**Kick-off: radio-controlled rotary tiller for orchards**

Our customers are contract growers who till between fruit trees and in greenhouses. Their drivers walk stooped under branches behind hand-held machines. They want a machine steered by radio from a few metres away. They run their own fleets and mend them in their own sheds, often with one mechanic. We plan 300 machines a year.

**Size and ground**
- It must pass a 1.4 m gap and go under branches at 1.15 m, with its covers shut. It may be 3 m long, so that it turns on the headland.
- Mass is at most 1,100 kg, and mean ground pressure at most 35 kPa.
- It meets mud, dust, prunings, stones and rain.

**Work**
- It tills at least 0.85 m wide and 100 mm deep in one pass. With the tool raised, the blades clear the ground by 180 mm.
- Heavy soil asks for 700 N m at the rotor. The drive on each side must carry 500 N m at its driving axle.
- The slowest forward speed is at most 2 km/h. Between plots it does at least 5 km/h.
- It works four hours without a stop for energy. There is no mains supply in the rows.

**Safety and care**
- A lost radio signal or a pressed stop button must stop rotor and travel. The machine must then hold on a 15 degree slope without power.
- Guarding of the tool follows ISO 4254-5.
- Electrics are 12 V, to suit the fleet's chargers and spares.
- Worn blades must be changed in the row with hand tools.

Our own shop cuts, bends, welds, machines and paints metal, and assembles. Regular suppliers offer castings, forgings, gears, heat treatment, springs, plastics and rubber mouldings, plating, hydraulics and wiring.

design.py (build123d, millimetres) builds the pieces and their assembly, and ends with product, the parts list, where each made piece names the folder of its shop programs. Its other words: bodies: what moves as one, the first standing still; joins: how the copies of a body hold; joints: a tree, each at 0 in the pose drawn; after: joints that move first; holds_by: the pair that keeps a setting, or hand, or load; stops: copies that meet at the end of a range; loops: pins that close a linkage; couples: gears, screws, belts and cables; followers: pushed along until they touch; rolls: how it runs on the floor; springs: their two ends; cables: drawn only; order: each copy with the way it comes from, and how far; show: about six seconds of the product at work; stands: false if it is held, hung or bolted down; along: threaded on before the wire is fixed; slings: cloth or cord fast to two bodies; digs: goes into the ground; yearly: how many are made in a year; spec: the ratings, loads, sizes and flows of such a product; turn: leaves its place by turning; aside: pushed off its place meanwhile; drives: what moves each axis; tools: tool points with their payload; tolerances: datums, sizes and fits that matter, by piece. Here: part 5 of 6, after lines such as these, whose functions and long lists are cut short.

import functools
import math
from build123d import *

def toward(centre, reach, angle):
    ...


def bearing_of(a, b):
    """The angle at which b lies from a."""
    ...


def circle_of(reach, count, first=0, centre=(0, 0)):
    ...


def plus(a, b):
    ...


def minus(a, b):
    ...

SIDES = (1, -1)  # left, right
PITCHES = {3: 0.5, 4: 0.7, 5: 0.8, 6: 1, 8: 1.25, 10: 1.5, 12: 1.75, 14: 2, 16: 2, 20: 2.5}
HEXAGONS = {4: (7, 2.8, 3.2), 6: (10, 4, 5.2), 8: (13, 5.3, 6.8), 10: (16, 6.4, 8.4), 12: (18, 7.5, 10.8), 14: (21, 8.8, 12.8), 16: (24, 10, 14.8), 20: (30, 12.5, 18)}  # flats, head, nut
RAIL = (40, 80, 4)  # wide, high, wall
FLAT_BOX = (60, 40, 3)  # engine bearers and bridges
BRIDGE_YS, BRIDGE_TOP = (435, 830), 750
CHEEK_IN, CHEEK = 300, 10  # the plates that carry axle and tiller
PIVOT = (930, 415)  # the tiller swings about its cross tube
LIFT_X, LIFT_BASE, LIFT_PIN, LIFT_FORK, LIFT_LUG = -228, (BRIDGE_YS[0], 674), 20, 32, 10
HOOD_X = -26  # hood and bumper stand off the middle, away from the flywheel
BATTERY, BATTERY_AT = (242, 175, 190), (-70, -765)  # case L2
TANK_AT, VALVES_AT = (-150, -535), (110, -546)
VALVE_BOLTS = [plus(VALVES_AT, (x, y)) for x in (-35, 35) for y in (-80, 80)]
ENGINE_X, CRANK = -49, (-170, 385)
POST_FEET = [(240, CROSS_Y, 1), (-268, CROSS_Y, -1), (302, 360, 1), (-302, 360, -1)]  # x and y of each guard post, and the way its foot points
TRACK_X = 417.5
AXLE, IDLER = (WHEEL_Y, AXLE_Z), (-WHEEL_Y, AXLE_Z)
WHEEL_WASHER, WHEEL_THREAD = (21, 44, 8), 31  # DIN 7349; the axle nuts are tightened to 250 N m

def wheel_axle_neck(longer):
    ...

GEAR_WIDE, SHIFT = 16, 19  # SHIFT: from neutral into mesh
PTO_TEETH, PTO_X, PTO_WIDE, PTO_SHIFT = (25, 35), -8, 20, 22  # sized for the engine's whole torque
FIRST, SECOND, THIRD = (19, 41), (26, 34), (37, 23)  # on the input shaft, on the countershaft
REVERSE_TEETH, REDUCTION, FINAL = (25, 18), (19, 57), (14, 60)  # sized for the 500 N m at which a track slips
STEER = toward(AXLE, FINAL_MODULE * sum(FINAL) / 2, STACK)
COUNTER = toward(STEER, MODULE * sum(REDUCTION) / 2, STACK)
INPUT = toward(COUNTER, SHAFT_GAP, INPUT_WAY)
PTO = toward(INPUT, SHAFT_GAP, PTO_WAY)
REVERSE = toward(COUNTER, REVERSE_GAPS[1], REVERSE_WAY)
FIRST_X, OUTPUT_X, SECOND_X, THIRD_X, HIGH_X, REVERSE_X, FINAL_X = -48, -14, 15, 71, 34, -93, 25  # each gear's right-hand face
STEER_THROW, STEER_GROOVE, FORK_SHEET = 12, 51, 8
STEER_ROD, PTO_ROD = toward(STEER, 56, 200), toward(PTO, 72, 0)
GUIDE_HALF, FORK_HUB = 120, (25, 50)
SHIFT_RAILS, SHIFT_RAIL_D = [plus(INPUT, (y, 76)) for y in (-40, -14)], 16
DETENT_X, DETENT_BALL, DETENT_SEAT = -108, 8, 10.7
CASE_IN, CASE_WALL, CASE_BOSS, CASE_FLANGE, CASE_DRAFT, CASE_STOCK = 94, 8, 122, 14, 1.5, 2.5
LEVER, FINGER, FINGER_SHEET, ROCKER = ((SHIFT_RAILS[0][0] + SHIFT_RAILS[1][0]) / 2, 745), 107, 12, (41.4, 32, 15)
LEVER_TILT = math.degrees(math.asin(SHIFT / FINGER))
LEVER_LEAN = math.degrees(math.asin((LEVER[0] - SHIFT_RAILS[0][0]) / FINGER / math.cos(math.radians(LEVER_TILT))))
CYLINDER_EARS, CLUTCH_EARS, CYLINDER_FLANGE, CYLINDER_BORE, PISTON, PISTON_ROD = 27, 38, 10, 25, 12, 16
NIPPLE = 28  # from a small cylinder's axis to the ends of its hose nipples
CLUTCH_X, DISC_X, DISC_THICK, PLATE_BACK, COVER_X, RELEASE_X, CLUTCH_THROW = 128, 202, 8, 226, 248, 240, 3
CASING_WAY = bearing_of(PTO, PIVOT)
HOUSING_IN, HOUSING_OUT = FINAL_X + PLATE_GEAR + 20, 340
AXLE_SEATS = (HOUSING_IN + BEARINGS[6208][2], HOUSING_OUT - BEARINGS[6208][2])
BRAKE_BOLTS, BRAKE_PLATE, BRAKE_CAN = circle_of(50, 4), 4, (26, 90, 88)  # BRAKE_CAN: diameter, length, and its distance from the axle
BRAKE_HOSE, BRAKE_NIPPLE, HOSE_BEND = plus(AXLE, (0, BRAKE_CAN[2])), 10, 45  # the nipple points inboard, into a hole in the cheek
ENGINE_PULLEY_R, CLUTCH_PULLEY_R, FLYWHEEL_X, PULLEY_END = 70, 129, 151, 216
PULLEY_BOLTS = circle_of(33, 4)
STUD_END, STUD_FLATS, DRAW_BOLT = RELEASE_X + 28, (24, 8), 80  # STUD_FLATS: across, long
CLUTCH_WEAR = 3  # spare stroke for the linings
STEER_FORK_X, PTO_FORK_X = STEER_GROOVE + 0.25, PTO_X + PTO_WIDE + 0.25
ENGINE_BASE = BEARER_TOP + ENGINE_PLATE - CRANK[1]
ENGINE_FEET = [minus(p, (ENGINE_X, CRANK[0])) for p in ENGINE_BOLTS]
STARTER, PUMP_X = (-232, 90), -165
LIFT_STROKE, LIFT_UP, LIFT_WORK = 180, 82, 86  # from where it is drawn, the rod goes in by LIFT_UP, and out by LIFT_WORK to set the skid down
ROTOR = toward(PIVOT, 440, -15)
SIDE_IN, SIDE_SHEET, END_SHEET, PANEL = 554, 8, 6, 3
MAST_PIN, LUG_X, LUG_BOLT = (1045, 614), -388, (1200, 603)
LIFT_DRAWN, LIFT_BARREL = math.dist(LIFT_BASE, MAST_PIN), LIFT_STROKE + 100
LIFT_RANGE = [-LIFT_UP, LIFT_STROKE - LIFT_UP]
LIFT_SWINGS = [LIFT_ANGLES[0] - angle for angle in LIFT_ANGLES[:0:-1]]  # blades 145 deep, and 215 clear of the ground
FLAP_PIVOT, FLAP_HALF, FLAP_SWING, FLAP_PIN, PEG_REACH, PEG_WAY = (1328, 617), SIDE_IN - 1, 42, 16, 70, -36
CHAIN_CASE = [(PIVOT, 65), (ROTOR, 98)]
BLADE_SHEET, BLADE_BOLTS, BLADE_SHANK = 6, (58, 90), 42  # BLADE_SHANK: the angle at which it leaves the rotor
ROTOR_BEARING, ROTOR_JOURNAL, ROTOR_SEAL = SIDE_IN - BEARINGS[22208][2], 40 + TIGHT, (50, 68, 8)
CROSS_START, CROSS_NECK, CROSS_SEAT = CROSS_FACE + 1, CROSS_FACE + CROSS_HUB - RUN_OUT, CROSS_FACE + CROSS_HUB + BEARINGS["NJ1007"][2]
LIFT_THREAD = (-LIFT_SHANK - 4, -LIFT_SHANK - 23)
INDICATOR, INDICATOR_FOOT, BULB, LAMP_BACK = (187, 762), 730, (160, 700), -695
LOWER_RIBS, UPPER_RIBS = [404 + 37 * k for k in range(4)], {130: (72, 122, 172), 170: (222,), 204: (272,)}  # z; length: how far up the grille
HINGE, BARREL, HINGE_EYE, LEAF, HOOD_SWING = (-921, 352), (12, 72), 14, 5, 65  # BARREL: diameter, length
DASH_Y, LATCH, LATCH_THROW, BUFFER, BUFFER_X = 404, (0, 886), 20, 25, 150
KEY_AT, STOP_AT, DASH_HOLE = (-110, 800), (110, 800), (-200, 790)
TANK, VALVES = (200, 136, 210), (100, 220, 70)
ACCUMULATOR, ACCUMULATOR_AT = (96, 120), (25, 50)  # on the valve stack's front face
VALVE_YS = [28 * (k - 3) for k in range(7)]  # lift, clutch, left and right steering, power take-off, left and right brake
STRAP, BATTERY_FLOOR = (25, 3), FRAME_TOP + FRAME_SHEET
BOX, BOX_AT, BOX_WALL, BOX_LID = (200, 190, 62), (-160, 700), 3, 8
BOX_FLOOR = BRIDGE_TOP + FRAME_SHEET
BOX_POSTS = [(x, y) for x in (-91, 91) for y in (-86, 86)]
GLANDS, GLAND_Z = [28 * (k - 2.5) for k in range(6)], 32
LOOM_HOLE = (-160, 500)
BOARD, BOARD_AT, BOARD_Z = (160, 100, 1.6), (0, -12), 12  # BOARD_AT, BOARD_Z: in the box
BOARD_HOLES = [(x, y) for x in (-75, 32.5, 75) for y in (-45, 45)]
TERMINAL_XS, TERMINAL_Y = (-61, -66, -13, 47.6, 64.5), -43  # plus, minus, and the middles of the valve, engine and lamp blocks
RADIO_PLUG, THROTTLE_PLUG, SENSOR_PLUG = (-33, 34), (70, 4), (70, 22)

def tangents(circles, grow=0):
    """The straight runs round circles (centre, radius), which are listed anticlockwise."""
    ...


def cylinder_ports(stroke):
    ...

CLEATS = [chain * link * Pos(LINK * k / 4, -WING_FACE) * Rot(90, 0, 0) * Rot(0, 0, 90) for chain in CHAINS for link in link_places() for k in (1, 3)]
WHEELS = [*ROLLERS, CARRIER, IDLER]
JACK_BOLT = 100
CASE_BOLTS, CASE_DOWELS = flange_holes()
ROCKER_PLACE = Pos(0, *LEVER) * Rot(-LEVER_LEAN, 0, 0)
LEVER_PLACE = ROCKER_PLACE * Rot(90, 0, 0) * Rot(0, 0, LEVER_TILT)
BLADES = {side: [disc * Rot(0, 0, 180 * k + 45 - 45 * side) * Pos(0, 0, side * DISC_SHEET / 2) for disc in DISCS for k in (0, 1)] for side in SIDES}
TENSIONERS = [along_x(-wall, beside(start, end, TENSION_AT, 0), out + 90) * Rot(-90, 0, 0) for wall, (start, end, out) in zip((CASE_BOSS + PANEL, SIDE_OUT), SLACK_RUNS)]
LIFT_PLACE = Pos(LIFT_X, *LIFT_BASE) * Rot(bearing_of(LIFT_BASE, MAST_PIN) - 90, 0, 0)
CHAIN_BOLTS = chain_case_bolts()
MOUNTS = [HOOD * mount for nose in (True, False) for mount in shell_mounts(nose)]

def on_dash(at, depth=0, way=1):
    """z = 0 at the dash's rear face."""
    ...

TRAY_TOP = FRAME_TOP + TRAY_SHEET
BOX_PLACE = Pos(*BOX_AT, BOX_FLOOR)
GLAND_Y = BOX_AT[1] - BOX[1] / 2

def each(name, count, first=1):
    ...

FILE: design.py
def of_side(name, side, count=1):
    """The copies on the left (1) or on the right (-1), count to a side."""
    return each(name, count, 1 if side > 0 else count + 1)


def one(name, side):
    return of_side(name, side)[0]


def hand(side):
    return "left" if side > 0 else "right"


def made(material, finish, *names):
    return {name: {"folder": name.lower().replace(" ", "_"), "material": material, "finish": finish} for name in names}


def bought(standard, *names, **more):
    return {name: {"bought": standard, **more} for name in names}


def bearing(standard, name, grams):
    return {**bought(standard, f"{name} inner", material="steel", grams=0.3 * grams), **bought(standard, f"{name} outer", material="steel", grams=0.7 * grams)}


def ball_bearing(number, name, grams):
    return bearing(f"BEARING {number}, 2RS" if number in (6204, 6205) else f"sealed ball bearing {number}-2RS", name, grams)


def rivet_nut(size, wall, name):
    return bought(f"countersunk rivet nut M{size}", name, material="steel", finish=ZINC, grams=size, set=True, threads=[thread(size, -wall - 3, -wall - 3 - 1.25 * size)])


def rings(name, *numbers):
    return [f"{name} {ring}-{k}" for k in numbers for ring in ("inner", "outer")]


def thread(size, start, end, male=False):
    start, end = ([0, 0, p] if isinstance(p, (int, float)) else list(p) for p in (start, end))
    return {"male": male, "d": size, "pitch": PITCHES[size], "from": start, "to": end}


def joined(how, first, *others):
    return [[first, other, how] for other in others]


def put(names, way=None, travel=100):
    return {"put": [names] if isinstance(names, str) else list(names), **({"from": list(way), "travel": travel} if way else {})}


def one_by_one(names, way, travel):
    return [put(name, way, travel) for name in names]


def wound(*names):
    return {"put": list(names), "in_place": "wound"}


def group(name, *moves):
    return {"group": name, "steps": list(moves)}


def spins(name, on, x, place):
    return {"name": name, "type": "hinge", "on": on, "moves": name, "at": [x, *place], "axis": [1, 0, 0]}


def slides(name, on, x, place, travel, **more):
    return {"name": name, "type": "slide", "on": on, "moves": name, "at": [x, *place], "axis": [1, 0, 0], "range": travel, **more}


def wheel_parts(side, k):
    """Wheel k of a side: the name of its body, the wheel, its axle, and its number among all wheels."""
    name = f"{hand(side)} " + [*(f"roller {n}" for n in range(1, 5)), "carrier roller", "idler"][k]
    wheel = [*of_side("Track roller", side, 5), one("Idler", side)][k]
    axle = [*of_side("Roller axle", side, 4), *of_side("Idler axle", side, 2)][k]
    return name, wheel, axle, k + 1 + len(WHEELS) * (side < 0)


def wheel_steps(side, k):
    name, wheel, axle, n = wheel_parts(side, k)
    out, inward = (side, 0, 0), (-side, 0, 0)
    return [group(name, put(wheel), put(rings("Wheel bearing", 2 * n), out, 40), put(f"Wheel spacer-{n}", inward), put(rings("Wheel bearing", 2 * n - 1), inward, 40), put(axle, out, 220), put(f"Wheel collar-{n}", inward)),
            put(f"@{name}", out, 200), put(f"Wheel washer-{n}", inward, 40), put(f"Wheel nut-{n}", inward, 30)]


def track_steps(side):
    """The cleats are riveted to the open chain on the bench, under a press; then the track is laid round its wheels and closed."""
    count = len(CLEATS) // 2
    ways = {}
    for k in range(count * (side < 0), count * (1 + (side < 0))):
        ways.setdefault(tuple(round(v, 4) + 0.0 for v in CLEATS[k].z_axis.direction), []).append(k)
    moves = [move for way, ks in ways.items() for move in (put([f"Cleat-{k + 1}" for k in ks], way, 30), put([f"Track rivet-{2 * k + n}" for k in ks for n in (1, 2)], way, 30))]
    return [group(f"{hand(side)} track", put(one("Track chain", side)), *moves), wound(f"@{hand(side)} track")]


def way_of(angle):
    return (0, *toward((0, 0), 1, angle))


def cylinder(name, stroke, fork, grams, more=""):
    standard, shoulder = f"hydraulic through-rod cylinder, flange mounted, bore {CYLINDER_BORE}, rod {PISTON_ROD}, stroke {stroke}, 16 MPa{more}", fork + FORK_SHEET - CASE_BOSS
    return {**bought(standard, f"{name} cylinder", material="steel", finish=BLACK, grams=grams), **bought(standard, f"{name} rod", material="steel", finish="chrome", grams=250, threads=[thread(8, shoulder, shoulder - FORK_SHEET, True)])}


def fork_steps(name, fork, hub, way):
    return [group(name, put(fork), put(f"Fork hub-{hub}", LEFT, 40)), put(f"@{name}", way, 60)]


def from_left(*names):
    return one_by_one(names, LEFT, 320)


def tensioner_steps(k, way):
    return [put(f"Tensioner leaf-{k}", way, 30), put(each("Tensioner screw", 2, 2 * k - 1), way, 14)]


def casing_steps(k):
    return [put(f"Casing back-{k}"), put(f"Chain guard-{k}", RIGHT), *[put("Tensioner lug-1", RIGHT)] * (k - 1), put(f"Casing face-{k}", RIGHT), put(f"Casing plug-{k}", RIGHT, 20)]


def casing_way(along, across):
    return [0, *toward(toward((0, 0), along, CASING_WAY), across, CASING_WAY + 90)]


def axle_steps(side):
    out, inward, n = (side, 0, 0), (-side, 0, 0), 1 + 2 * (side < 0)
    return [group(f"{hand(side)} half-axle", put(one("Axle housing", side)), put(one("Axle seal", side), inward, 40), put(one("Half axle", side), out, 360),
                  put(rings("Axle bearing", n), inward), put(rings("Axle bearing", n + 1), out), put(one("Axle spacer", side), inward)),
            put(f"@{hand(side)} half-axle", out, 140), put(of_side("Axle pin", side, 2), out, 40), *one_by_one(of_side("Housing bolt", side, 6), out, 40)]


def hub_steps(side):
    out = (side, 0, 0)
    return [put(one("Axle shim", side), BACK, 120), put(each("Axle pin", 2, 6 - side), (-side, 0, 0), 30), put(of_side("Axle bolt", side, 4), (-side, 0, 0), 40), put(one("Brake", side), out), put(of_side("Brake bolt", side, 4), out), put(one("Brake drum", side), out),
            put(one("Axle washer", side), out), put(one("Hub bolt", side), out), put(one("Track sprocket", side), out), put(of_side("Sprocket bolt", side, 4), out)]


def side_plate_of(side):
    return f"{hand(side).capitalize()} side plate-1"


def blade_steps(side, k):
    first, out = 2 * k + 1 + 24 * (side < 0), list(300 * (BLADES[side][k] * Rot(0, 0, BLADE_SHANK)).x_axis.direction)
    return [{"put": [f"{hand(side).capitalize()} blade-{k + 1}"], "path": [out]}, {"put": each("Blade bolt", 2, first), "path": [[37, 0, 0], out]}, {"put": each("Blade nut", 2, first), "path": [[-23, 0, 0], out]}]


def rotor_end_steps(side):
    out = (side, 0, 0)
    return [group(f"{hand(side)} hub", put(one("Rotor hub", side)), put(one("Rotor seal", side), out)), put(f"@{hand(side)} hub", out, 130), put(rings("Idle bearing" if side > 0 else "Rotor bearing", 1), out)]


def side_plate_steps(side):
    out, first = (side, 0, 0), 1 + 4 * (side < 0)
    return [group(f"{hand(side)} side", put(side_plate_of(side)), put(of_side("Flap stud", side, 2), (-side, 0, 0)), *[put("Tensioner lug-2", out)] * (side < 0)), put(f"@{hand(side)} side", out),
            put(each("Side bolt", 4, first), out), *one_by_one(each("Side nut", 4, first + 8), (-side, 0, 0), 30)]


def lamp_set(side):
    return [f"{hand(side).capitalize()} {name}-1" for name in ("lamp", "lamp lens", "indicator")]

def headlamp(side):
    unit, names = f"tractor headlamp, {hand(side)}, 12 V, with indicator", [copy[:-2] for copy in lamp_set(side)]
    return {**bought(unit, names[0], material="PC", finish="#d3d7e2 plastic", inside="chrome", grams=900), **bought(unit, names[1], material="PC", finish="clear", grams=170), **bought(unit, names[2], material="PC", finish="#c8323c plastic", grams=25)}


def mount_moves(copies, way=1, travel=30):
    return [put(copy, tuple(way * mount.z_axis.direction), travel) for copy, mount in zip(copies, MOUNTS)]


def guard_steps(side):
    name, posts = f"{hand(side).capitalize()} guard", [k for k, (x, _, _) in enumerate(POST_FEET, 1) if x * side > 0]
    return [group(name, put(f"{name}-1"), put(f"{name} end-1", FRONT), put([f"Guard post-{k}" for k in posts], DOWN), *[put("Belt guard-1", DOWN)] * (side > 0)), {"put": [f"@{name}"], "path": [[0, 0, 4], [-12 * side, 0, 0], [0, 0, 450]]},
            put(f"Post bolt-{posts[0]}", UP, 24), {"put": [f"Post bolt-{posts[1]}"], "path": [[0, 0, 24], [0, -40, 0], [-35 * side, 0, 0], [0, 0, -400]]}]


def cable(d, *points, finish="black rubber"):
    """Through points on the frame; a point with a fourth entry lies on that body."""
    places = [Vector(*p[:3]) for p in points]
    ways = [((b - a).normalized() if b != a else Vector()) + ((c - b).normalized() if c != b else Vector()) for a, b, c in zip(places[:1] + places, places, places[1:] + places[-1:])]
    return {"d": d, "finish": finish, "through": [[p[3] if len(p) > 3 else "frame", [round(v, 1) for v in at], [round(v, 3) for v in way.normalized()]] for p, at, way in zip(points, places, ways)]}


def on(body, place, x, y, z):
    return (*(place * Pos(x, y, z)).position, body)


def service_hose(valve, port, lane, *end):
    """From a valve's port along the left (lane over 0), outside the belt guard, or along the right side of the engine."""
    x, y, top = VALVES_AT[0] + 18 * port, VALVES_AT[1] + VALVE_YS[valve], TRAY_TOP + VALVES[2] + 16
    if lane > 0:
        z = 280 + 11 * lane
        run = [(x + 25, y + 10, top + 45 + 11 * lane), (190, -440, z + 170), (212, -385, z + 125), (243, -345, z + 85), *((243, along, z) for along in (-230, -120, 300, 420))]
    else:
        z = 545 - 11 * lane
        run = [(x - 40, y, z + 75), (-200, -520, z + 80), *((-240, along, z) for along in (-400, 0, 390))]
    return cable(10, (x, y, top), (x, y, top + 30), *run, *end)


def into_cylinder(place, stroke, port):
    return [on("frame", place, 0, NIPPLE + y, cylinder_ports(stroke)[port]) for y in (25, 0)]


def into_brake(side):
    """Inside the cheek, away from the cleats, and round a bend to the nipple."""
    nipple = HOUSING_OUT - BRAKE_CAN[0] - 1 - BRAKE_NIPPLE
    centre = (nipple - 15, BRAKE_HOSE[0] - HOSE_BEND)
    way = [plus(centre, (-HOSE_BEND, -55)), *(toward(centre, HOSE_BEND, angle) for angle in (180, 150, 120, 90)), (nipple, BRAKE_HOSE[0])]
    return [(side * x, y, BRAKE_HOSE[1]) for x, y in way]


def from_box(gland, *end):
    """From a terminal of the driver board through a gland."""
    x, z = BOX_AT[0] + GLANDS[gland], BOX_FLOOR + GLAND_Z
    return [(BOX_AT[0] + [*TERMINAL_XS, SENSOR_PLUG[0]][gland], BOX_AT[1] + BOARD_AT[1] + TERMINAL_Y, BOX_FLOOR + BOARD_Z + 7), (x, GLAND_Y + 12, z), (x, GLAND_Y - 30, z), *end]


def into_plug(at):
    return [on("frame", BOX_PLACE, *plus(BOARD_AT, at), BOARD_Z + z) for z in (24, 6)]


def under_deck(k):
    x, y = plus(LOOM_HOLE, circle_of(11, 5)[k])
    return [(x, y + 35, BRIDGE_TOP + 30), (x, y, BRIDGE_TOP + 8), (x, y, BRIDGE_TOP - 30), (-185 + 9 * k, 440, 690), (-200 + 9 * k, 340, 675), (-215 + 9 * k, 250, 660)]


def to_lamp(side):
    """With a loop of slack over the hinge."""
    x = HOOD_X + side * 190
    return cable(5, (-200, -640, 600), (-236, -700, 470), (-236, -790, 365), (HOOD_X - 195, -825, 390, "hood"), (HOOD_X - 190, -832, 430, "hood"), (HOOD_X - 186, -832, 510, "hood"), (HOOD_X - 185, -825, 560, "hood"), *[(HOOD_X, -850, 570, "hood"), (x - 20, -820, 580, "hood")][: 2 * (side > 0)],
                 (x, -690, 590, "hood"), (HOOD_X + side * BULB[0], -665, 680, "hood"), (HOOD_X + side * BULB[0], -700, BULB[1], "hood"), (HOOD_X + side * BULB[0], -755, BULB[1], "hood"))


UP, DOWN, LEFT, RIGHT, BACK, FRONT = (0, 0, 1), (0, 0, -1), (1, 0, 0), (-1, 0, 0), (0, 1, 0), (0, -1, 0)
S235, S355, DC01, C45, IRON = "mild steel S235", "structural steel S355", "steel DC01", "steel C45", "cast iron"
GEAR_STEEL, SHAFT_STEEL = "case-hardening steel 16MnCr5", "alloy steel 42CrMo4"
RED, BLACK, GREY, ZINC = "#e2231a paint", "#17181b paint", "#3c4046 paint", "zinc steel"

ALL_WHEELS = [(side, k) for side in SIDES for k in range(len(WHEELS))]

# The right half lies on its side with its axle in it, and takes shaft after shaft. Inner rings go on warm.
# The left bearings are pressed home with an anvil under each shaft's right end; the end caps then shut the anvil holes.
GEARBOX = [
    put("Right case-1"), put(["PTO seal-1", *each("Case dowel", 2)], LEFT), put(each("Guide rail", 2), LEFT, 260), *axle_steps(-1), *from_left("Final gear-2", "Centre spacer-1"),
    group("input shaft", put("Input shaft-1"), put(rings("Shaft bearing", 2), RIGHT)),
    group("reverse idler", put("Reverse gear-1"), put("Reverse ring-1", RIGHT), put("Reverse bush-1", LEFT), put("Reverse bush-2", RIGHT), put("Reverse pin-1", LEFT, 130)),
    group("countershaft", put("Countershaft-1"), put("Counter spacer-2", RIGHT), put(rings("Shaft bearing", 4), RIGHT)),
    group("low gear", put("Low gear-1"), put("Low fork-1", UP)),
    *from_left("@input shaft", "@reverse idler"), put("Reverse nut-1", RIGHT), *from_left("@countershaft", "First wheel-1", "@low gear", "Pinion clip-2", "PTO pinion-1", "Pinion clip-1"),
    group("steering shaft", put("Steering shaft-1"), put("Steering wheel-1", LEFT, 130),
          *[put(names, (side, 0, 0), 120) for side, n in zip(SIDES, (1, 2)) for names in (f"Steering pinion-{n}", f"Steering spring-{n}", f"Spring seat-{n}", rings("Small bearing", n))],
          *[move for side, n in zip(SIDES, (1, 2)) for move in fork_steps(f"{hand(side)} fork", f"Steering fork-{n}", n, way_of(bearing_of(STEER, STEER_ROD)))]),
    group("pto shaft", put("PTO shaft-1"), put(rings("PTO bearing", 1), RIGHT), put("PTO sleeve-1", RIGHT)),
    group("pto gear", put("PTO gear-1"), *fork_steps("pto fork", "PTO fork-1", 3, BACK)),
    group("high gears", put("High gear-1"), put("Third ring-1", LEFT), put("High fork-1", UP)),
    *from_left("@steering shaft", "Output pinion-1", "@pto shaft", "@pto gear", "Second wheel-1", "Counter spacer-1", "@high gears", "Third wheel-1", "Final gear-1", *each("Shift rail", 2)),
    put(each("Fork screw", 2), UP), put(rings("Shaft bearing", 1, 3, 5), LEFT, 150), put(each("End cap", 2), RIGHT, 30), put("Seal sleeve-1", LEFT, 130),
    group("left case", put("Left case-1"), put("Shaft seal-1", RIGHT)), put("@left case", LEFT, 260), put(each("Case bolt", len(CASE_BOLTS)), LEFT, 40),
    put(each("Plug washer", 2, 2), LEFT), put(each("Oil plug", 2, 2), LEFT),
    put(["Steering cylinder-1", "Steering rod-1"], LEFT), put(["Steering cylinder-2", "Steering rod-2"], RIGHT), put(["PTO cylinder-1", "PTO rod-1"], LEFT, 130),
    put([*each("Cylinder screw", 2), *each("Cylinder screw", 2, 5)], LEFT), put(each("Cylinder screw", 2, 3), RIGHT),
    group("clutch pulley", put("Clutch pulley-1"), put(rings("Pulley bearing", 1), RIGHT), put("Pulley spacer-1", LEFT), put(rings("Pulley bearing", 2), LEFT)), put("@clutch pulley", LEFT, 120), put("Pulley clip-1", LEFT), put("Clutch disc-1", LEFT),
    group("pressure plate", put("Pressure plate-1"), put(rings("Release bearing", 1), RIGHT), put("Release stud-1", RIGHT)), put("@pressure plate", LEFT), put(each("Clutch spring", 9), LEFT),
    group("clutch cover", put("Clutch cover-1"), put(each("Drive pin", 3), LEFT)), put("@clutch cover", LEFT), put(each("Clutch bolt", 6), LEFT),
    *axle_steps(1),
]
GEAR_LEVER = [
    put("Gearbox lid-1"), put(["Lever tower-1", "Filler nut-1"], UP), put(each("Gate tongue", 2), DOWN),
    put("Lever rocker-1", UP), put("Rocker pin-1", LEFT, 30), put("Rocker pin-2", RIGHT, 30),
    group("gear lever", put("Shift finger-1"), put("Gear lever-1", UP), put("Handle tube-1", LEFT), put("Grip-1", LEFT, 150)),
    put("@gear lever", tuple(LEVER_PLACE.y_axis.direction), 140), put("Lever pin-1", tuple(LEVER_PLACE.z_axis.direction)),
    {"put": ["Gaiter-1"], "in_place": "threaded"},  # pulled over the grip and down the lever
    wound("Gaiter clamp-1"),
]

DIESEL = "single-cylinder diesel engine ZS1130, 23.5 kW at 2200 rpm, with starter motor 12 V and its relay, alternator and regulator, stop solenoid, throttle motor and gear pump"
HOLLOW_CYLINDER = f"hydraulic hollow-plunger cylinder, flange mounted, bore 40, rod 28, stroke {CLUTCH_THROW + CLUTCH_WEAR}, 16 MPa"
VALVE_STACK = "solenoid valve stack, 7 leak-tight poppet sections, 12 V 18 W coils, with accumulator charging valve (10 to 13 MPa), relief, reducing and load-holding valves, a pressure switch, and for the lift a priority valve (9.5 MPa) and a flow regulator (6 l/min)"

PTO_END = ["PTO sprocket-1", "End washer-1", "End bolt-1"]
BLADE_SET = [*each("Left blade", 12), *each("Right blade", 12), *each("Blade bolt", 48), *each("Blade nut", 48)]
ROTOR_SET = ["Rotor tube-1", "Idle stub-1", "Drive stub-1", *each("Blade disc", 6), *BLADE_SET, "Rotor bearing inner-1", "Idle bearing inner-1", "Chain spacer-2", "Rotor sprocket-1", "End washer-4", "End bolt-4"]
CHAIN_CASE_SET = ["Chain flange-1", "Chain band-1", "Chain lid-1", "Skid web-1", "Skid-1"]
TILLER_SET = ["Beam-1", "Top panel-1", "Front panel-1", "Left tube-1", "Right tube-1", "Left side plate-1", "Right side plate-1", "Head cover-1", "Chain gasket-1", *CHAIN_CASE_SET, "Side chain-1", "Lift pin-2", "Lift nut-2",
              "Tool lug-1", "Lug bolt-1", "Lug nut-1", "Cross bearing outer-1", "Head bearing outer-1", "Rotor bearing outer-1", "Idle bearing outer-1", "Tensioner lug-2", "Tensioner leaf-2", *each("Tensioner screw", 2, 3),
              *(copy for name in ("End plate", "Tiller arm", "Tube flange", "Mast plate", "Rotor hub", "Rotor seal") for copy in each(name, 2)),
              *each("Flap stud", 4), *each("Head bolt", 8), *each("Bearing bolt", 8), *each("Side bolt", 8 + len(CHAIN_BOLTS)), *each("Side nut", 16 + len(CHAIN_BOLTS))]
FLAP_SET = ["Flap-1", *each("Flap ear", 2), *each("Flap pad", 2)]
ROTOR_STEPS = [
    put("Rotor tube-1"), *[put(f"Blade disc-{k}", LEFT, 960) for k in range(1, 7)], put("Idle stub-1", LEFT), put("Drive stub-1", RIGHT),
    *[move for side in SIDES for k in range(12) for move in blade_steps(side, k)], *rotor_end_steps(1), *rotor_end_steps(-1),
]
TILLER = [
    put("Beam-1"), put("Top panel-1", UP), put("Front panel-1", DOWN), put("End plate-1", LEFT), put("End plate-2", RIGHT), put([*each("Mast plate", 2), "Tool lug-1"], UP), put(each("Tiller arm", 2), FRONT),
    put("Left tube-1", LEFT, 320), put("Right tube-1", RIGHT, 400), put("Tube flange-1", LEFT), put("Tube flange-2", RIGHT),
    put("Lug bolt-1", LEFT, 40), put("Lug nut-1", RIGHT, 30),
    put("Cross shaft-1", RIGHT, 500), put(rings("Cross bearing", 1), LEFT, 60), put(rings("Head bearing", 1), RIGHT), *side_plate_steps(-1),
    group("rotor", *ROTOR_STEPS), {"put": ["@rotor"], "path": [[75, 0, 0], [0, 300, -400]]},
    group("flap", put("Flap-1"), put(each("Flap ear", 2), DOWN), put(each("Flap pad", 2), FRONT)), {"put": ["@flap"], "path": [[30, 0, 0], [0, 300, 200]]},
    *side_plate_steps(1), put(each("Bearing bolt", 4), LEFT), put(each("Bearing bolt", 4, 5), RIGHT), put("Head cover-1", LEFT), put(each("Head bolt", 4), LEFT), put(each("Side nut", 4), RIGHT, 30),
    put(each("Chain spacer", 2), RIGHT), put(["Small sprocket-1", "Rotor sprocket-1"], RIGHT), put(each("End washer", 2, 3), RIGHT), put(each("End bolt", 2, 3), RIGHT),
    *tensioner_steps(2, tuple(TENSIONERS[1].z_axis.direction)), wound("Side chain-1"), put("Chain gasket-1", RIGHT),
    group("chain case", put("Chain flange-1"), put("Chain band-1", RIGHT), put("Chain lid-1", RIGHT), put("Skid web-1", DOWN), put("Skid-1", DOWN)), put("@chain case", RIGHT),
    put(each("Head bolt", 4, 5), RIGHT, 160), *[{"put": [bolt], "path": [[-45, 0, 0], [450 * v for v in way_of(bearing_of(*tangents(CHAIN_CASE)[0][1::-1]))]]} for bolt in each("Side bolt", 4, 9)[::-1]], put(each("Side bolt", 6, 13), RIGHT, 160),
    *one_by_one([*each("Side nut", 4, 5), *each("Side nut", 7, 17), *each("Side nut", 2, 25)], LEFT, 25), {"put": ["Side nut-24"], "path": [[25, 0, 0], [0, 150, -20], [0, 0, -600]]},
]

SPACERS, UPPER_RIB_SET = [*each("Nose spacer", 2), *each("Shell spacer", len(MOUNTS) - 2)], [*each("Short rib", 3), "Middle rib-1", "Long rib-1"]
HOOD_FRAME = ["Lower grille-1", "Hinge leaf-1", "Hinge barrel-1", "Upper grille-1", "Left hood panel-1", "Right hood panel-1", "Hood rib-1", *each("Lower rib", len(LOWER_RIBS)), *UPPER_RIB_SET]
HOOD_STEPS = [
    put("Lower grille-1"), put(each("Lower rib", len(LOWER_RIBS)), FRONT), put("Hinge leaf-1", DOWN), put("Left hood panel-1", LEFT), put("Right hood panel-1", RIGHT), put("Hood rib-1", BACK), put(["Hinge barrel-1", "Hinge pin-1"], FRONT), put("Hinge bracket-1", DOWN),
    group("upper grille", put("Upper grille-1"), put(UPPER_RIB_SET, FRONT)), put("@upper grille", BACK), *mount_moves(SPACERS), {"put": ["Nose-1"], "path": [[0, -15, 0], [0, 0, 600]]},
    *[move for side in SIDES for move in (group(f"{hand(side)} lamp", put(lamp_set(side)), put(one("Bulb", side), BACK)), {"put": [f"@{hand(side)} lamp"], "path": [[0, 300, 0], [0, 0, 400]]})],
    put("Hood-1", UP, 300), *mount_moves(each("Shell washer", len(MOUNTS))), *mount_moves(each("Shell screw", len(MOUNTS))), *mount_moves(each("Shell nut", len(MOUNTS)), -1, 15),
]

POLE_TOP = BATTERY_FLOOR + BATTERY[2] - 1
STARTER_STUD = (ENGINE_X - 20, CRANK[0] + STARTER[0] + 5, CRANK[1] + STARTER[1] + 60)
STARTER_END = (ENGINE_X - 70, *plus(CRANK, STARTER))
KEY_TAIL, STOP_TAIL = ((HOOD_X + x, DASH_Y + PANEL - long, z) for (x, z), long in ((KEY_AT, 42), (STOP_AT, 44)))
PUMP_PORTS = [(ENGINE_X + PUMP_X, CRANK[0] - 60, CRANK[1] + z) for z in (-20, 20)]
SENSOR_LOOM = [*from_box(5, *under_deck(4)[:2])[1:], (*under_deck(4)[1][:2], BRIDGE_TOP - 12), (-130, 482, 732), (-40, 474, 728), (40, 474, 728), (70, 495, 736)]
CONTROL_BOX = [put("Control box-1"), put(each("Gland", len(GLANDS)), FRONT), put(["Driver board-1", "Receiver-1"], UP), put(each("Board screw", len(BOARD_HOLES)), UP), put("Box lid-1", UP), put(each("Box lid screw", 4), UP)]

product = {
    "name": "Radio-controlled steel-track orchard tiller",
    "yearly": 300,
    "pieces": {
        **made(S235, BLACK, "Left rail", "Right rail", "Front member", "Cross member", "Engine bearer", "Engine plate", "Cheek", "Front bridge", "Rear bridge", "Lift lug", "Bumper", "Bumper deck", "Tray", "Belt guard"),
        **made(S355, BLACK, "Track plate", "Rail sleeve", "Upper nose rib", "Lower nose rib"),
        **rivet_nut(8, RAIL[2], "Post nut"),
        **rivet_nut(6, FLAT_BOX[2], "Bridge nut"),
        **bought("offset-bar conveyor chain, pitch 80, roller 28, K2 wings, 45 links", "Track chain", material="steel", finish="#6b625c steel", grams=21000),
        **made(C45, "#8d8884 steel", "Cleat"),
        **bought("countersunk rivet DIN 661 6x20", "Track rivet", material="steel", finish="steel", grams=4, set=True),
        **made(IRON, "steel", "Track roller", "Idler"),
        **made(C45, "blackened steel", "Track sprocket"),
        **made(S235, BLACK, "Idler slider"),
        **made(S355, ZINC, "Wheel collar", "Wheel spacer"),
        **{name: {**piece, "threads": [thread(20, wheel_axle_neck(longer) - 4, wheel_axle_neck(longer) - 4 - WHEEL_THREAD, True)]} for longer, kind in ((0, "Roller axle"), (RAIL[0], "Idler axle")) for name, piece in made(SHAFT_STEEL, "blackened steel", kind).items()},
        **ball_bearing(6205, "Wheel bearing", 130),
        **bought("lock nut DIN 982 M20", "Wheel nut", material="steel", finish="blackened steel", grams=70, threads=[thread(20, 0, 24)]),
        **bought("heavy washer DIN 7349 M20", "Wheel washer", material="steel", finish="blackened steel", grams=74),
        **bought("ISO4032 M12", "Jack nut", finish="blackened steel"),
        **bought(f"ISO4017 M12x{JACK_BOLT}", "Jack bolt", finish="blackened steel"),
        **made(IRON, GREY, "Left case", "Right case", "Axle housing", "Brake drum", "Clutch pulley", "Pressure plate"),
        **made(GEAR_STEEL, "steel", "Low gear", "High gear", "Third ring", "PTO pinion", "PTO gear", "First wheel", "Output pinion", "Second wheel", "Third wheel", "Reverse gear", "Reverse ring", "Steering wheel", "Steering pinion", "Final gear"),
        **made(SHAFT_STEEL, "steel", "Input shaft", "Countershaft", "PTO shaft", "Steering shaft", "Half axle", "Shift rail"),
        "Reverse pin": {**made(SHAFT_STEEL, "steel", "Reverse pin")["Reverse pin"], "threads": [thread(16, -116, -140, True)]},
        **made(C45, "steel", "Counter spacer", "Seal sleeve", "Spring seat", "Centre spacer", "Axle spacer", "Release stud", "Low fork", "High fork", "PTO sleeve", "Pulley spacer"),
        **made(S355, "steel", "Steering fork", "PTO fork", "Fork hub"),
        **bought(f"ground steel bar {SHIFT_RAIL_D} f7, {2 * GUIDE_HALF} long", "Guide rail", material="steel", finish="steel", grams=377),
        **made(S235, ZINC, "Axle washer", "Clutch cover", "Lever rocker", "Axle shim"),
        **made(S235, BLACK, "Gearbox lid", "Lever tower"),
        **made(S355, BLACK, "Shift finger", "Gear lever", "Gate tongue"),
        **made(S235, "chrome", "Handle tube"),
        **made("rubber NBR", "black rubber", "Lid gasket"),
        **made("spring steel", "blackened steel", "Steering spring", "Detent spring", "Clutch spring"),
        **ball_bearing(6204, "Small bearing", 105),
        **bearing("open ball bearing 6206 C3", "Shaft bearing", 200),
        **bearing("cylindrical roller bearing NJ207", "PTO bearing", 300),
        **bearing("sealed angular contact ball bearing 7206-2RS", "Pulley bearing", 200),
        **bearing("sealed angular contact ball bearing 7206-2RS", "Release bearing", 200),
        **ball_bearing(6208, "Axle bearing", 370),
        **cylinder("Steering", STEER_THROW, STEER_FORK_X, 420),
        **cylinder("PTO", PTO_SHIFT, PTO_FORK_X, 500, ", with a limit switch"),
        **bought(HOLLOW_CYLINDER, "Clutch cylinder", material="steel", finish=BLACK, grams=450),
        **bought(HOLLOW_CYLINDER, "Clutch rod", material="steel", finish="chrome", grams=240),
        **bought("spherical washer and seat DIN 6319 C and G, M10", "Draw washer", material="steel", finish="blackened steel", grams=30),
        **bought(f"ISO4017 M10x{DRAW_BOLT}", "Draw bolt"),
        **bought("ISO4032 M10", "Draw nut"),
        **bought("heavy washer DIN 7349 M10", "Draw collar", material="steel", finish="blackened steel", grams=13),
        **bought("oil-tight inductive sensor M12x1, 12 V, NPN, normally closed, 63 long, range 2", "Neutral sensor", material="steel", finish="steel", grams=55, threads=[{**thread(12, 0, -16, True), "pitch": 1}]),
        **bought("lip seal 38x52x6.5", "Shaft seal", material="rubber NBR", finish="black rubber", grams=15),
        **bought("lip seal 45x62x7.5", "Axle seal", "PTO seal", material="rubber NBR", finish="black rubber", grams=22),
        **bought("sealing end cap VK 47x7, NBR on a steel cup", "End cap", material="rubber NBR", finish="black rubber", grams=20),
        **bought("wrapped bronze bush 20x23x25", "Reverse bush", material="phosphor bronze", finish="bronze", grams=21),
        **bought("circlip DIN 471 38x1.75", "Pinion clip", material="spring steel", finish="blackened steel", grams=6, flexible=True),
        **bought("circlip DIN 471 30x1.5", "Pulley clip", material="spring steel", finish="blackened steel", grams=4, flexible=True),
        **bought("dry clutch disc 185 x 130, sintered linings (friction 0.4), splined hub", "Clutch disc", material="steel", finish="#6a5a48 plastic", grams=700),
        **bought("fail-safe drum brake 160 x 30, 500 N m, spring-applied, released by mineral oil at 6 MPa, with a release screw for towing", "Brake", material="steel", finish=BLACK, grams=2100),
        **bought("ribbed rubber grip for a 22 mm bar", "Grip", material="rubber", finish="black rubber", grams=80),
        **bought("gear lever gaiter for a 50 x 60 tower", "Gaiter", material="rubber NBR", finish="black rubber", grams=40, flexible=True),
        **bought("band clamp, a cable tie 6 x 250", "Gaiter clamp", material="PA6", finish="black plastic", grams=2),
        **bought("BALL 8", "Detent ball"),
        **bought("ISO2338 8x20", "Case dowel"),
        **bought("ISO2338 8x24", "Axle pin"),
        **bought("ISO2338 8x12", "Rocker pin"),
        **bought("ISO2338 8x32", "Lever pin"),
        **bought("ISO2338 10x40", "Drive pin"),
        **bought("ISO4017 M8x25", "Case bolt"),
        **bought("ISO4017 M8x20", "Lid bolt", "Clutch bolt"),
        **bought("ISO4017 M8x20, with thread lock", "Brake bolt"),
        **bought("ISO4017 M10x12", "Detent plug"),
        **bought("ISO4017 M16x20", "Oil plug"),
        **bought("sealing ring DIN 7603 A16x22", "Plug washer", material="copper", finish="copper", grams=2),
        **bought("hexagon weld nut M16", "Filler nut", material=S235, finish=BLACK, grams=33, threads=[thread(16, 0, HEXAGONS[16][2])]),
        **bought("ISO4017 M10x35", "Housing bolt"),
        **bought("ISO4017 M12x30, with thread lock", "Hub bolt"),
        **bought("ISO4017 M12x35", "Axle bolt"),
        **bought("ISO4017 M12x40", "Sprocket bolt"),
        **bought("ISO4762 M6x20", "Cylinder screw"),
        **bought("set screw ISO 4028 M6x10", "Fork screw", material="steel", finish="blackened steel", grams=2, threads=[thread(6, 0, -7, True)]),
        **bought("ISO4032 M16", "Reverse nut"),
        **bought(DIESEL, "Engine", material=IRON, finish="#2a2c30 paint", grams=152000, threads=[thread(14, (*p, ENGINE_BASE), (*p, ENGINE_BASE + 26)) for p in ENGINE_FEET]),
        **bought(DIESEL, "Flywheel", material=IRON, finish="#8a1c16 paint", grams=56000, threads=[thread(10, (*p, FLYWHEEL_X - ENGINE_X), (*p, FLYWHEEL_X - ENGINE_X - 20)) for p in PULLEY_BOLTS]),
        **bought(DIESEL, "Float rod", material="brass", finish="#8a6a3c paint", grams=14),
        **bought(DIESEL, "Float tip", material="PP", finish="#e8c63a plastic", grams=3),
        **made(IRON, GREY, "Engine pulley"),
        **bought("cogged V-belt BX80, 2100 outside", "V-belt", material="rubber", finish="black rubber", grams=400),
        **bought("ISO7089 M14", "Engine washer"),
        **bought("ISO4017 M14x35", "Engine bolt"),
        **bought("ISO4017 M10x30", "Pulley bolt"),
        **made(S235, RED, "Beam", "End plate", "Top panel", "Front panel", "Tiller arm", "Tube flange", "Mast plate", "Tool lug", "Left side plate", "Right side plate", "Head cover", "Flap", "Flap ear", "Flap pad", "Flap stud",
               "Chain flange", "Chain band", "Chain lid", "Skid", "Skid web", "Chain guard", "Casing back", "Casing face", "Tensioner lug"),
        **made("spring steel", "blackened steel", "Tensioner leaf"),
        **made(S355, RED, "Left tube", "Right tube"),
        **made(S355, BLACK, "Rotor tube", "Blade disc"),
        **made(SHAFT_STEEL, BLACK, "Idle stub", "Drive stub", "Left blade", "Right blade"),
        **made(SHAFT_STEEL, "steel", "Cross shaft"),
        "Lift pin": {**made(SHAFT_STEEL, ZINC, "Lift pin")["Lift pin"], "threads": [thread(16, *LIFT_THREAD, True)]},
        **made(IRON, RED, "Rotor hub"),
        **made(IRON, BLACK, "Pivot bush"),
        **made(C45, "steel", "PTO sprocket", "Small sprocket", "Large sprocket", "Rotor sprocket", "Chain spacer"),
        **made(S235, ZINC, "End washer", "Casing pillar"),
        **made("rubber NBR", "black rubber", "Chain gasket"),
        **bought("roller chain 16AH, 48 links", "PTO chain", material="steel", finish="blackened steel", grams=3600),
        **bought("duplex roller chain 16AH-2, 50 links", "Side chain", material="steel", finish="blackened steel", grams=7400),  # its case is packed with fluid grease
        **bought("sealing grommet for a 70 mm tube in a 76 mm hole", "Casing seal", material="rubber NBR", finish="black rubber", flexible=True),
        **bought("rubber plug for a 12 mm hole", "Casing plug", material="rubber NBR", finish="black rubber", flexible=True),
        **bought("sealing washer 8 x 20 x 1.5", "Casing washer", material="copper", finish="copper", grams=3),
        **bought("ISO4017 M6x10, with thread lock", "Tensioner screw"),
        **bearing("cylindrical roller bearing NJ1007", "Cross bearing", 165),
        **bearing("spherical roller bearing 22208", "Head bearing", 520),
        **bearing("spherical roller bearing 22208", "Rotor bearing", 520),
        **bearing("self-aligning ball bearing 1208", "Idle bearing", 420),  # packed with grease
        **bought("lip seal 50x68x8", "Rotor seal", material="rubber NBR", finish="black rubber", grams=26),
        **bought(f"hydraulic cylinder with eyes, bore 50, rod 28, stroke {LIFT_STROKE}, {LIFT_DRAWN - LIFT_UP:.0f} closed, 16 MPa", "Lift cylinder", material="steel", finish=BLACK, grams=3300),
        **bought(f"hydraulic cylinder with eyes, bore 50, rod 28, stroke {LIFT_STROKE}, {LIFT_DRAWN - LIFT_UP:.0f} closed, 16 MPa", "Lift rod", material="steel", finish="chrome", grams=2900),
        **bought("ISO4017 M8x65", "Guard bolt"),
        **bought("ISO4017 M8x20", "Lug bolt"),
        **bought("ISO4017 M10x20", "Bush bolt", "Bearing bolt"),
        **bought("ISO4017 M10x25, with thread lock", "End bolt"),
        **bought("ISO4017 M12x35, class 10.9", "Blade bolt"),
        **bought("ISO4017 M10x35", "Side bolt"),
        **bought("ISO4017 M10x45", "Head bolt"),
        **bought("ISO4032 M8", "Lug nut"),
        **bought("lock nut DIN 982 M10", "Side nut", material="steel", finish=ZINC, grams=12, threads=[thread(10, 0, 11.4)]),
        **bought("lock nut DIN 982 M12, class 10", "Blade nut", material="steel", finish=ZINC, grams=18, threads=[thread(12, 0, 14.4)]),
        **bought("lock nut DIN 982 M16", "Lift nut", material="steel", finish=ZINC, grams=38, threads=[thread(16, 0, 19.6)]),
        **made("PC-ABS", RED, "Hood"),
        **made("ABS", BLACK, "Nose"),
        **made(DC01, BLACK, "Lower grille", "Upper grille", "Left hood panel", "Right hood panel", "Lower rib", "Short rib", "Middle rib", "Long rib"),
        **made(S235, BLACK, "Hood rib", "Hinge leaf", "Hinge bracket", "Dash"),
        **made(S235, RED, "Left guard", "Right guard", "Left guard end", "Right guard end", "Guard post", "Rear deck"),
        # The indicators have no bulbs and are not wired
        **headlamp(1),
        **headlamp(-1),
        **bought("LED bulb 12 V 12 W", "Bulb", material="glass", finish="chrome", grams=20),
        **bought("weld-on barrel hinge 12 x 100", "Hinge barrel", "Hinge pin", material=S235, finish=BLACK),
        **bought("spring index plunger M16, pin 8, stroke 20", "Latch", material="steel", finish=ZINC, grams=60, threads=[thread(16, 0, -11, True)]),
        **bought("spring index plunger M16, pin 8, stroke 20", "Latch pin", material="steel", finish=BLACK, grams=60),
        **bought("ISO4035 M16", "Latch nut"),
        **bought("rubber buffer 25 x 25 with M6 stud", "Buffer", material="rubber", finish="black rubber", grams=20, threads=[thread(6, 0, -15, True)]),
        **bought("rubber bush 18 x 5.9 x 8.5", "Shell spacer", material="rubber EPDM", finish="black rubber"),
        **bought("rubber bush 18 x 5.9 x 4.5", "Nose spacer", material="rubber EPDM", finish="black rubber"),
        **bought("cable grommet for a 40 mm hole", "Deck grommet", material="rubber EPDM", finish="black rubber", flexible=True),
        **bought("cable grommet for a 20 mm hole", "Dash grommet", material="rubber EPDM", finish="black rubber", flexible=True),
        **bought("rubber washer 12 x 6.2 x 3", "Shell washer", material="rubber EPDM", finish="black rubber"),
        **bought("ISO7380 M6x25", "Shell screw", finish="blackened steel"),
        **bought("ISO7380 M8x20", "Hinge screw", finish="blackened steel"),
        **bought("ISO4032 M8", "Hinge nut"),
        **bought("ISO4032 M6", "Shell nut", "Buffer nut"),
        **bought("ISO4017 M6x16", "Deck bolt"),
        **bought("ISO4017 M8x20", "Post bolt"),
        **bought("hydraulic oil tank 5 l with breather and return filter", "Oil tank", material="steel", finish=BLACK, grams=4200),
        **bought(VALVE_STACK, "Valve stack", material="steel", finish=BLACK, grams=12000,
                 threads=[*(thread(8, (*minus(p, VALVES_AT), 0), (*minus(p, VALVES_AT), 18)) for p in VALVE_BOLTS), {**thread(16, *((ACCUMULATOR_AT[0], y - VALVES[1] / 2, ACCUMULATOR_AT[1]) for y in (0, 16))), "pitch": 1.5}]),
        **bought("diaphragm accumulator 0.32 l, 21 MPa, precharged to 7.5", "Accumulator", material="steel", finish=BLACK, grams=1400, threads=[{**thread(16, 0, -12, True), "pitch": 1.5}]),
        **bought("lead-acid starter battery 12 V 60 Ah, case L2, with 30 A blade fuse on its plus clamp", "Battery", material="PP", finish="#262a66 plastic", grams=15000),
        **made(S235, ZINC, "Battery strap", "Battery tray"),
        **made("FR4", "green", "Driver board"),
        **bought("flanged enclosure 200 x 190 x 70, IP65", "Control box", material="ABS", finish="#b9bcc0 plastic", grams=320,
                 threads=[*(thread(4, (*p, BOX[2]), (*p, BOX[2] - 14)) for p in BOX_POSTS), *(thread(3, (*plus(BOARD_AT, p), BOARD_Z), (*plus(BOARD_AT, p), BOARD_Z - 9)) for p in BOARD_HOLES),
                          *({**thread(16, (x, -BOX[1] / 2, GLAND_Z), (x, BOX_WALL - BOX[1] / 2, GLAND_Z)), "pitch": 1.5} for x in GLANDS)]),
        **bought("flanged enclosure 200 x 190 x 70, IP65", "Box lid", material="ABS", finish="#b9bcc0 plastic", grams=170),
        **bought("cable gland M16x1.5", "Gland", material="PA6", finish="black plastic", threads=[{**thread(16, 0, -8, True), "pitch": 1.5}]),
        **bought("radio receiver 2.4 GHz, 10 channels, serial output with failsafe, 5 V, sold paired with its hand transmitter", "Receiver", material="ABS", finish="black plastic", grams=25),
        **bought("key switch 12 V 30 A", "Key switch", material="zinc", finish="chrome", grams=80, threads=[{**thread(20, 0, -16, True), "pitch": 1}]),
        **bought("key switch 12 V 30 A", "Key nut", material="steel", finish=ZINC, threads=[{**thread(20, 0, 10), "pitch": 1}]),
        **bought("emergency stop button 22 mm, latching, 12 V 20 A", "Stop button", material="PA6", finish="#d01818 plastic", grams=45, threads=[{**thread(20, 0, -16, True), "d": 22, "pitch": 1}]),
        **bought("emergency stop button 22 mm, latching, 12 V 20 A", "Stop nut", material="PA6", finish="black plastic", threads=[{**thread(20, 0, 11), "d": 22, "pitch": 1}]),
        **bought("ISO4017 M8x20", "Tank bolt"),
        **bought("ISO4017 M8x20, with thread lock", "Valve bolt"),
        **bought("ISO4017 M8x20", "Strap bolt"),
        **bought("ISO4032 M8", "Strap nut", "Tray nut"),
        **bought("ISO4017 M6x12", "Box bolt"),
        **bought("ISO4032 M6", "Box nut"),
        **bought("ISO4762 M4x20", "Box lid screw"),
        **bought("ISO4762 M3x8", "Board screw"),
    },
    "bodies": {
        "frame": [],
        **{name: [wheel, *each("Wheel bearing outer", 2, 2 * n - 1)] for name, wheel, _, n in (wheel_parts(*w) for w in ALL_WHEELS)},
        "input shaft": ["Input shaft-1", "PTO pinion-1", *each("Pinion clip", 2), *each("Shaft bearing inner", 2), "Seal sleeve-1", *rings("Pulley bearing", 1, 2), "Pulley spacer-1", "Pulley clip-1", "Clutch pulley-1", "Clutch disc-1", "Clutch cover-1",
                        *each("Drive pin", 3), *each("Clutch bolt", 6), *each("Clutch spring", 9)],
        "pressure plate": ["Pressure plate-1", "Release bearing outer-1"],
        "clutch": ["Clutch rod-1", "Draw bolt-1", "Draw washer-1", "Draw collar-1", "Draw nut-1", "Release stud-1", "Release bearing inner-1"],
        "low gear": ["Low gear-1"],
        "high gears": ["High gear-1", "Third ring-1"],
        "countershaft": ["Countershaft-1", "First wheel-1", "Output pinion-1", "Second wheel-1", "Third wheel-1", *each("Counter spacer", 2), *each("Shaft bearing inner", 2, 3)],
        "reverse idler": ["Reverse gear-1", "Reverse ring-1", *each("Reverse bush", 2)],
        "steering shaft": ["Steering shaft-1", "Steering wheel-1", *each("Steering spring", 2), *each("Spring seat", 2), *each("Small bearing inner", 2)],
        **{f"{hand(side)} pinion": [one("Steering pinion", side)] for side in SIDES},
        **{f"{hand(side)} steering": [one(name, side) for name in ("Steering rod", "Steering fork", "Fork hub")] for side in SIDES},
        **{f"{hand(side)} sprocket": [*(one(name, side) for name in ("Half axle", "Final gear", "Axle spacer", "Brake drum", "Axle washer", "Hub bolt", "Track sprocket")), *of_side("Sprocket bolt", side, 4), *of_side("Axle bearing inner", side, 2),
                                      *["Centre spacer-1"][: side > 0]] for side in SIDES},
        "pto shaft": ["PTO shaft-1", "Shaft bearing inner-5", "PTO bearing inner-1", "PTO sleeve-1", *PTO_END],
        "pto gear": ["PTO gear-1"],
        "pto": ["PTO rod-1", "PTO fork-1", "Fork hub-3"],
        "low rail": ["Shift rail-1", "Low fork-1", "Fork screw-1"],
        "high rail": ["Shift rail-2", "High fork-1", "Fork screw-2"],
        "low detent": ["Detent ball-1"],
        "high detent": ["Detent ball-2"],
        "lever rocker": ["Lever rocker-1", *each("Rocker pin", 2), "Lever pin-1"],
        "gear lever": ["Shift finger-1", "Gear lever-1", "Handle tube-1", "Grip-1"],
        "crank": ["Flywheel-1", "Engine pulley-1", *each("Pulley bolt", 4)],
        "tiller": TILLER_SET,
        "cross shaft": ["Cross shaft-1", "Cross bearing inner-1", "Head bearing inner-1", "Large sprocket-1", "Small sprocket-1", "Chain spacer-1", *each("End washer", 2, 2), *each("End bolt", 2, 2)],
        "rotor": ROTOR_SET,
        "flap": FLAP_SET,
        "lift cylinder": ["Lift cylinder-1"],
        "lift": ["Lift rod-1"],
        "hood": ["Hood-1", "Nose-1", *HOOD_FRAME, *lamp_set(1), *lamp_set(-1), *each("Bulb", 2), *SPACERS, *(copy for name in ("washer", "screw", "nut") for copy in each(f"Shell {name}", len(MOUNTS)))],
        "latch": ["Latch pin-1"],
    },
    "joins": [
        # Screws in tapped holes, plain nuts and the small cylinders' rods go in with medium threadlocker.
        # The frame is MIG welded in a jig.
        *[j for side, rail in zip(SIDES, ("Left rail-1", "Right rail-1")) for j in (
            *joined("weld", rail, "Front member-1", "Cross member-1", one("Track plate", side), one("Cheek", side)),
            *joined("weld", rail, one("Rail sleeve", side), one("Lower nose rib", side)),
            *joined("weld", "Front member-1", one("Upper nose rib", side)),
            *joined("weld", one("Track plate", side), *each("Engine bearer", 2), one("Upper nose rib", side), one("Lower nose rib", side)),
            *joined("weld", one("Cheek", side), "Front bridge-1", "Rear bridge-1"))],
        *joined("weld", "Engine plate-1", *each("Engine bearer", 2)),
        *joined("weld", "Front bridge-1", *each("Lift lug", 2)),
        *joined("weld", "Bumper-1", "Front member-1", "Bumper deck-1"),
        *joined("weld", "Tray-1", "Front member-1", "Cross member-1"),
        *[j for _, wheel, _, n in (wheel_parts(*w) for w in ALL_WHEELS) for j in joined("press", wheel, *each("Wheel bearing outer", 2, 2 * n - 1))],
        # The case's joint, its flanges and its through holes get anaerobic sealant. The shift rails pass the walls in reamed bores, 95 above the oil.
        *joined("press", "High gear-1", "Third ring-1"),
        *joined("press", "Reverse gear-1", "Reverse ring-1", *each("Reverse bush", 2)),
        *joined("press", "Steering shaft-1", "Steering wheel-1", *each("Small bearing inner", 2)),
        *joined("press", "Input shaft-1", *each("Shaft bearing inner", 2)),
        *joined("press", "Countershaft-1", *each("Shaft bearing inner", 2, 3)),
        *joined("press", "PTO shaft-1", "Shaft bearing inner-5", "PTO bearing inner-1"),
        *joined("press", "Clutch pulley-1", *each("Pulley bearing outer", 2)),
        *joined("press", "Pressure plate-1", "Release bearing outer-1"),
        *joined("press", "Release stud-1", "Release bearing inner-1"),
        *joined("press", "Clutch cover-1", *each("Drive pin", 3)),
        *joined("press", "Left case-1", "Shaft seal-1", *each("Axle pin", 2)),
        *joined("press", "Right case-1", "PTO seal-1", *each("End cap", 2), *each("Case dowel", 2), *each("Axle pin", 2, 3)),
        *joined("glue", "Right case-1", *each("Guide rail", 2)),  # retaining compound
        *[[fork, hub, "weld"] for fork, hub in zip([*each("Steering fork", 2), "PTO fork-1"], each("Fork hub", 3))],
        *[j for side in SIDES for j in (*joined("press", one("Half axle", side), *of_side("Axle bearing inner", side, 2)), *joined("press", one("Axle housing", side), one("Axle seal", side), of_side("Axle bearing outer", side, 2)[0], *each("Axle pin", 2, 6 - side)))],
        *joined("press", "Lever rocker-1", *each("Rocker pin", 2), "Lever pin-1"),
        *joined("weld", "Gearbox lid-1", "Lever tower-1", "Filler nut-1", *each("Gate tongue", 2)),
        *joined("press", "Gaiter-1", "Lever tower-1", "Gear lever-1"),
        *joined("clamp", "Gaiter clamp-1", "Gaiter-1"),
        *joined("weld", "Gear lever-1", "Shift finger-1"),
        *joined("glue", "Gear lever-1", "Handle tube-1"),  # retaining compound
        *joined("press", "Handle tube-1", "Grip-1"),
        # The tiller's body, rotor, flap and chain case are MIG welded.
        *joined("weld", "Beam-1", "Top panel-1", "Front panel-1", *each("End plate", 2), *each("Tiller arm", 2), *each("Mast plate", 2)),
        *joined("weld", "Top panel-1", *each("End plate", 2), *each("Mast plate", 2), "Tool lug-1"),
        *[j for side, tube in zip(SIDES, ("Left tube-1", "Right tube-1")) for j in (*joined("weld", tube, one("Tiller arm", side), one("Tube flange", side)), *joined("weld", side_plate_of(side), *of_side("Flap stud", side, 2)))],
        *joined("weld", "Rotor tube-1", "Idle stub-1", "Drive stub-1", *each("Blade disc", 6)),
        *joined("weld", *FLAP_SET),
        *joined("weld", "Chain band-1", "Chain flange-1", "Chain lid-1", "Skid web-1"),
        *joined("weld", "Skid web-1", "Skid-1"),
        *[j for k in (1, 2) for j in joined("weld", f"Chain guard-{k}", f"Casing back-{k}", f"Casing face-{k}")],  # the halves meet on silicone sealant
        ["Casing back-2", "Tensioner lug-1", "weld"], ["Right side plate-1", "Tensioner lug-2", "weld"],
        *joined("press", "Cross shaft-1", "Cross bearing inner-1", "Head bearing inner-1"),
        *joined("press", "Right tube-1", "Cross bearing outer-1"),
        *[j for side, *seat in ((1, "Idle stub-1", "Idle bearing inner-1"), (-1, "Drive stub-1", "Rotor bearing inner-1")) for j in (*joined("press", *seat), *joined("press", one("Rotor hub", side), one("Rotor seal", side)))],
        *joined("weld", "Lower grille-1", "Hinge leaf-1", "Left hood panel-1", "Right hood panel-1", *each("Lower rib", len(LOWER_RIBS))),
        *joined("weld", "Upper grille-1", *UPPER_RIB_SET),
        *joined("weld", "Hood rib-1", "Left hood panel-1", "Right hood panel-1"),
        *joined("weld", "Hinge leaf-1", "Hinge barrel-1"),
        *joined("weld", "Hinge bracket-1", "Hinge pin-1"),

        *[[lamp_set(side)[0], one("Bulb", side), "press"] for side in SIDES],  # a bayonet base
        *[[screw, spacer, "press"] for screw, spacer in zip(each("Shell screw", len(MOUNTS)), SPACERS)],
        *joined("weld", "Left guard-1", "Left guard end-1", "Guard post-1", "Guard post-3", "Belt guard-1"),
        *joined("weld", "Right guard-1", "Right guard end-1", "Guard post-2", "Guard post-4"),
        ["Control box-1", "Receiver-1", "glue"],  # foam tape
    ],
    "tolerances": {"together": [["Left case", "Right case"]]},  # the halves are a matched pair: their dowel holes are reamed through both flanges
    "joints": [
        *[spins(wheel_parts(side, k)[0], "frame", side * TRACK_X, WHEELS[k]) for side, k in ALL_WHEELS],
        spins("input shaft", "frame", 0, INPUT),
        spins("countershaft", "frame", 0, COUNTER),
        spins("reverse idler", "frame", FIRST_X, REVERSE),
        spins("steering shaft", "frame", 0, STEER),
        spins("pto shaft", "frame", 0, PTO),
        *[spins(f"{hand(side)} sprocket", "frame", side * AXLE_SEATS[1], AXLE) for side in SIDES],
        slides("clutch", "frame", CHEEK_IN, INPUT, [0, CLUTCH_THROW]),
        slides("pressure plate", "input shaft", PLATE_BACK, INPUT, [0, CLUTCH_THROW]),
        *[slides(f"{hand(side)} steering", "frame", side * CASE_BOSS, STEER_ROD, sorted([0, side * STEER_THROW])) for side in SIDES],
        *[slides(f"{hand(side)} pinion", "steering shaft", side * STEER_GROOVE, STEER, sorted([0, side * STEER_THROW])) for side in SIDES],
        slides("pto", "frame", CASE_BOSS, PTO_ROD, [-PTO_SHIFT, 0]),
        slides("pto gear", "pto shaft", 0, PTO, [-PTO_SHIFT, 0]),
        {"name": "lever rocker", "type": "hinge", "on": "frame", "moves": "lever rocker", "at": [0, *LEVER], "axis": [1, 0, 0], "range": [0, 2 * LEVER_LEAN], "after": {"gear lever": LEVER_TILT}, "holds_by": "hand"},
        {"name": "gear lever", "type": "hinge", "on": "lever rocker", "moves": "gear lever", "at": [0, *LEVER], "axis": list(ROCKER_PLACE.y_axis.direction), "range": [0, 2 * LEVER_TILT], "holds_by": ["Detent ball-1", "Shift rail-1"]},
        slides("low rail", "frame", 0, SHIFT_RAILS[0], [-2 * SHIFT, 0]),
        slides("high rail", "frame", 0, SHIFT_RAILS[1], [-SHIFT, SHIFT], holds_by=["Detent ball-2", "Shift rail-2"]),
        slides("low gear", "input shaft", FIRST_X, INPUT, [-2 * SHIFT, 0]),
        slides("high gears", "input shaft", HIGH_X, INPUT, [-SHIFT, SHIFT]),
        *[{"name": name, "type": "slide", "on": "frame", "moves": name, "at": [DETENT_X, y, z + DETENT_SEAT], "axis": [0, 0, 1], "range": [0, 1.3]} for name, (y, z) in zip(("low detent", "high detent"), SHIFT_RAILS)],
        {**spins("crank", "frame", ENGINE_X, CRANK), "axis": [-1, 0, 0]},
        {**spins("tiller", "frame", CHEEK_IN, PIVOT), "range": LIFT_SWINGS},
        spins("cross shaft", "tiller", -CROSS_SEAT, PIVOT),
        spins("rotor", "tiller", -ROTOR_BEARING, ROTOR),
        {**spins("flap", "tiller", FLAP_HALF, FLAP_PIVOT), "range": [0, FLAP_SWING], "holds_by": "load"},
        spins("lift cylinder", "frame", LIFT_X, LIFT_BASE),
        {"name": "lift", "type": "slide", "on": "lift cylinder", "moves": "lift", "at": list((LIFT_PLACE * Pos(0, 0, LIFT_BARREL - 10)).position), "axis": list(LIFT_PLACE.z_axis.direction), "range": LIFT_RANGE},
        {"name": "latch", "type": "slide", "on": "frame", "moves": "latch", "at": list(on_dash(LATCH).position), "axis": [0, 1, 0], "range": [0, LATCH_THROW], "holds_by": ["Latch pin-1", "Latch-1"]},
        {**spins("hood", "frame", HOOD_X, HINGE), "range": [0, HOOD_SWING], "after": {"latch": LATCH_THROW}, "holds_by": ["Latch pin-1", "Hood rib-1"]},
    ],
    "stops": [
        *[{"joint": "flap", "at": at, "between": ["Flap ear-1", "Flap stud-2"]} for at in (0, FLAP_SWING)],
        {"joint": "hood", "at": HOOD_SWING, "between": ["Hinge leaf-1", "Hinge bracket-1"]},
    ],
    "loops": [
        {"between": ["clutch", "pressure plate"], "at": [RELEASE_X + 7, *INPUT], "axis": [1, 0, 0]},
        *[{"between": [f"{hand(side)} steering", f"{hand(side)} pinion"], "at": [side * (STEER_FORK_X + FORK_SHEET / 2), *STEER], "axis": [1, 0, 0]} for side in SIDES],
        {"between": ["lift", "tiller"], "at": [LIFT_X, *MAST_PIN], "axis": [1, 0, 0]},
    ],
    "couples": [
        *[{"follows": wheel_parts(side, k)[0], "drive": f"{hand(side)} sprocket", "between": [wheel_parts(side, k)[1], one("Track sprocket", side)], "belt": one("Track chain", side)} for side, k in ALL_WHEELS],
        {"follows": "countershaft", "drive": "input shaft", "ratio": -FIRST[0] / FIRST[1], "between": ["First wheel-1", "Low gear-1"]},
        {"follows": "reverse idler", "drive": "countershaft", "ratio": -FIRST[1] / REVERSE_TEETH[1], "between": ["Reverse gear-1", "First wheel-1"]},
        {"follows": "steering shaft", "drive": "countershaft", "ratio": -REDUCTION[0] / REDUCTION[1], "between": ["Steering wheel-1", "Output pinion-1"]},
        *[{"follows": f"{hand(side)} sprocket", "drive": "steering shaft", "ratio": -FINAL[0] / FINAL[1], "between": [one("Final gear", side), one("Steering pinion", side)]} for side in SIDES],
        {"follows": "pto shaft", "drive": "input shaft", "ratio": -PTO_TEETH[0] / PTO_TEETH[1], "between": ["PTO gear-1", "PTO pinion-1"]},
        {"follows": "low rail", "drive": "gear lever", "ratio": -SHIFT / LEVER_TILT, "between": ["Shift rail-1", "Shift finger-1"]},
        {"follows": "low gear", "drive": "low rail", "ratio": 1, "between": ["Low gear-1", "Low fork-1"]},
        {"follows": "high gears", "drive": "high rail", "ratio": 1, "between": ["Third ring-1", "High fork-1"]},
        {"follows": "pto gear", "drive": "pto", "ratio": 1, "between": ["PTO gear-1", "PTO fork-1"]},
        {"follows": "input shaft", "drive": "crank", "between": ["Clutch pulley-1", "Engine pulley-1"], "belt": "V-belt-1"},
        {"follows": "cross shaft", "drive": "pto shaft", "between": ["Large sprocket-1", "PTO sprocket-1"], "belt": "PTO chain-1"},
        {"follows": "rotor", "drive": "cross shaft", "between": ["Rotor sprocket-1", "Small sprocket-1"], "belt": "Side chain-1"},
    ],
    "followers": [
        {"joint": "low detent", "between": ["Detent ball-1", "Shift rail-1"], "toward": -1},
        {"joint": "high detent", "between": ["Detent ball-2", "Shift rail-2"], "toward": -1},
    ],
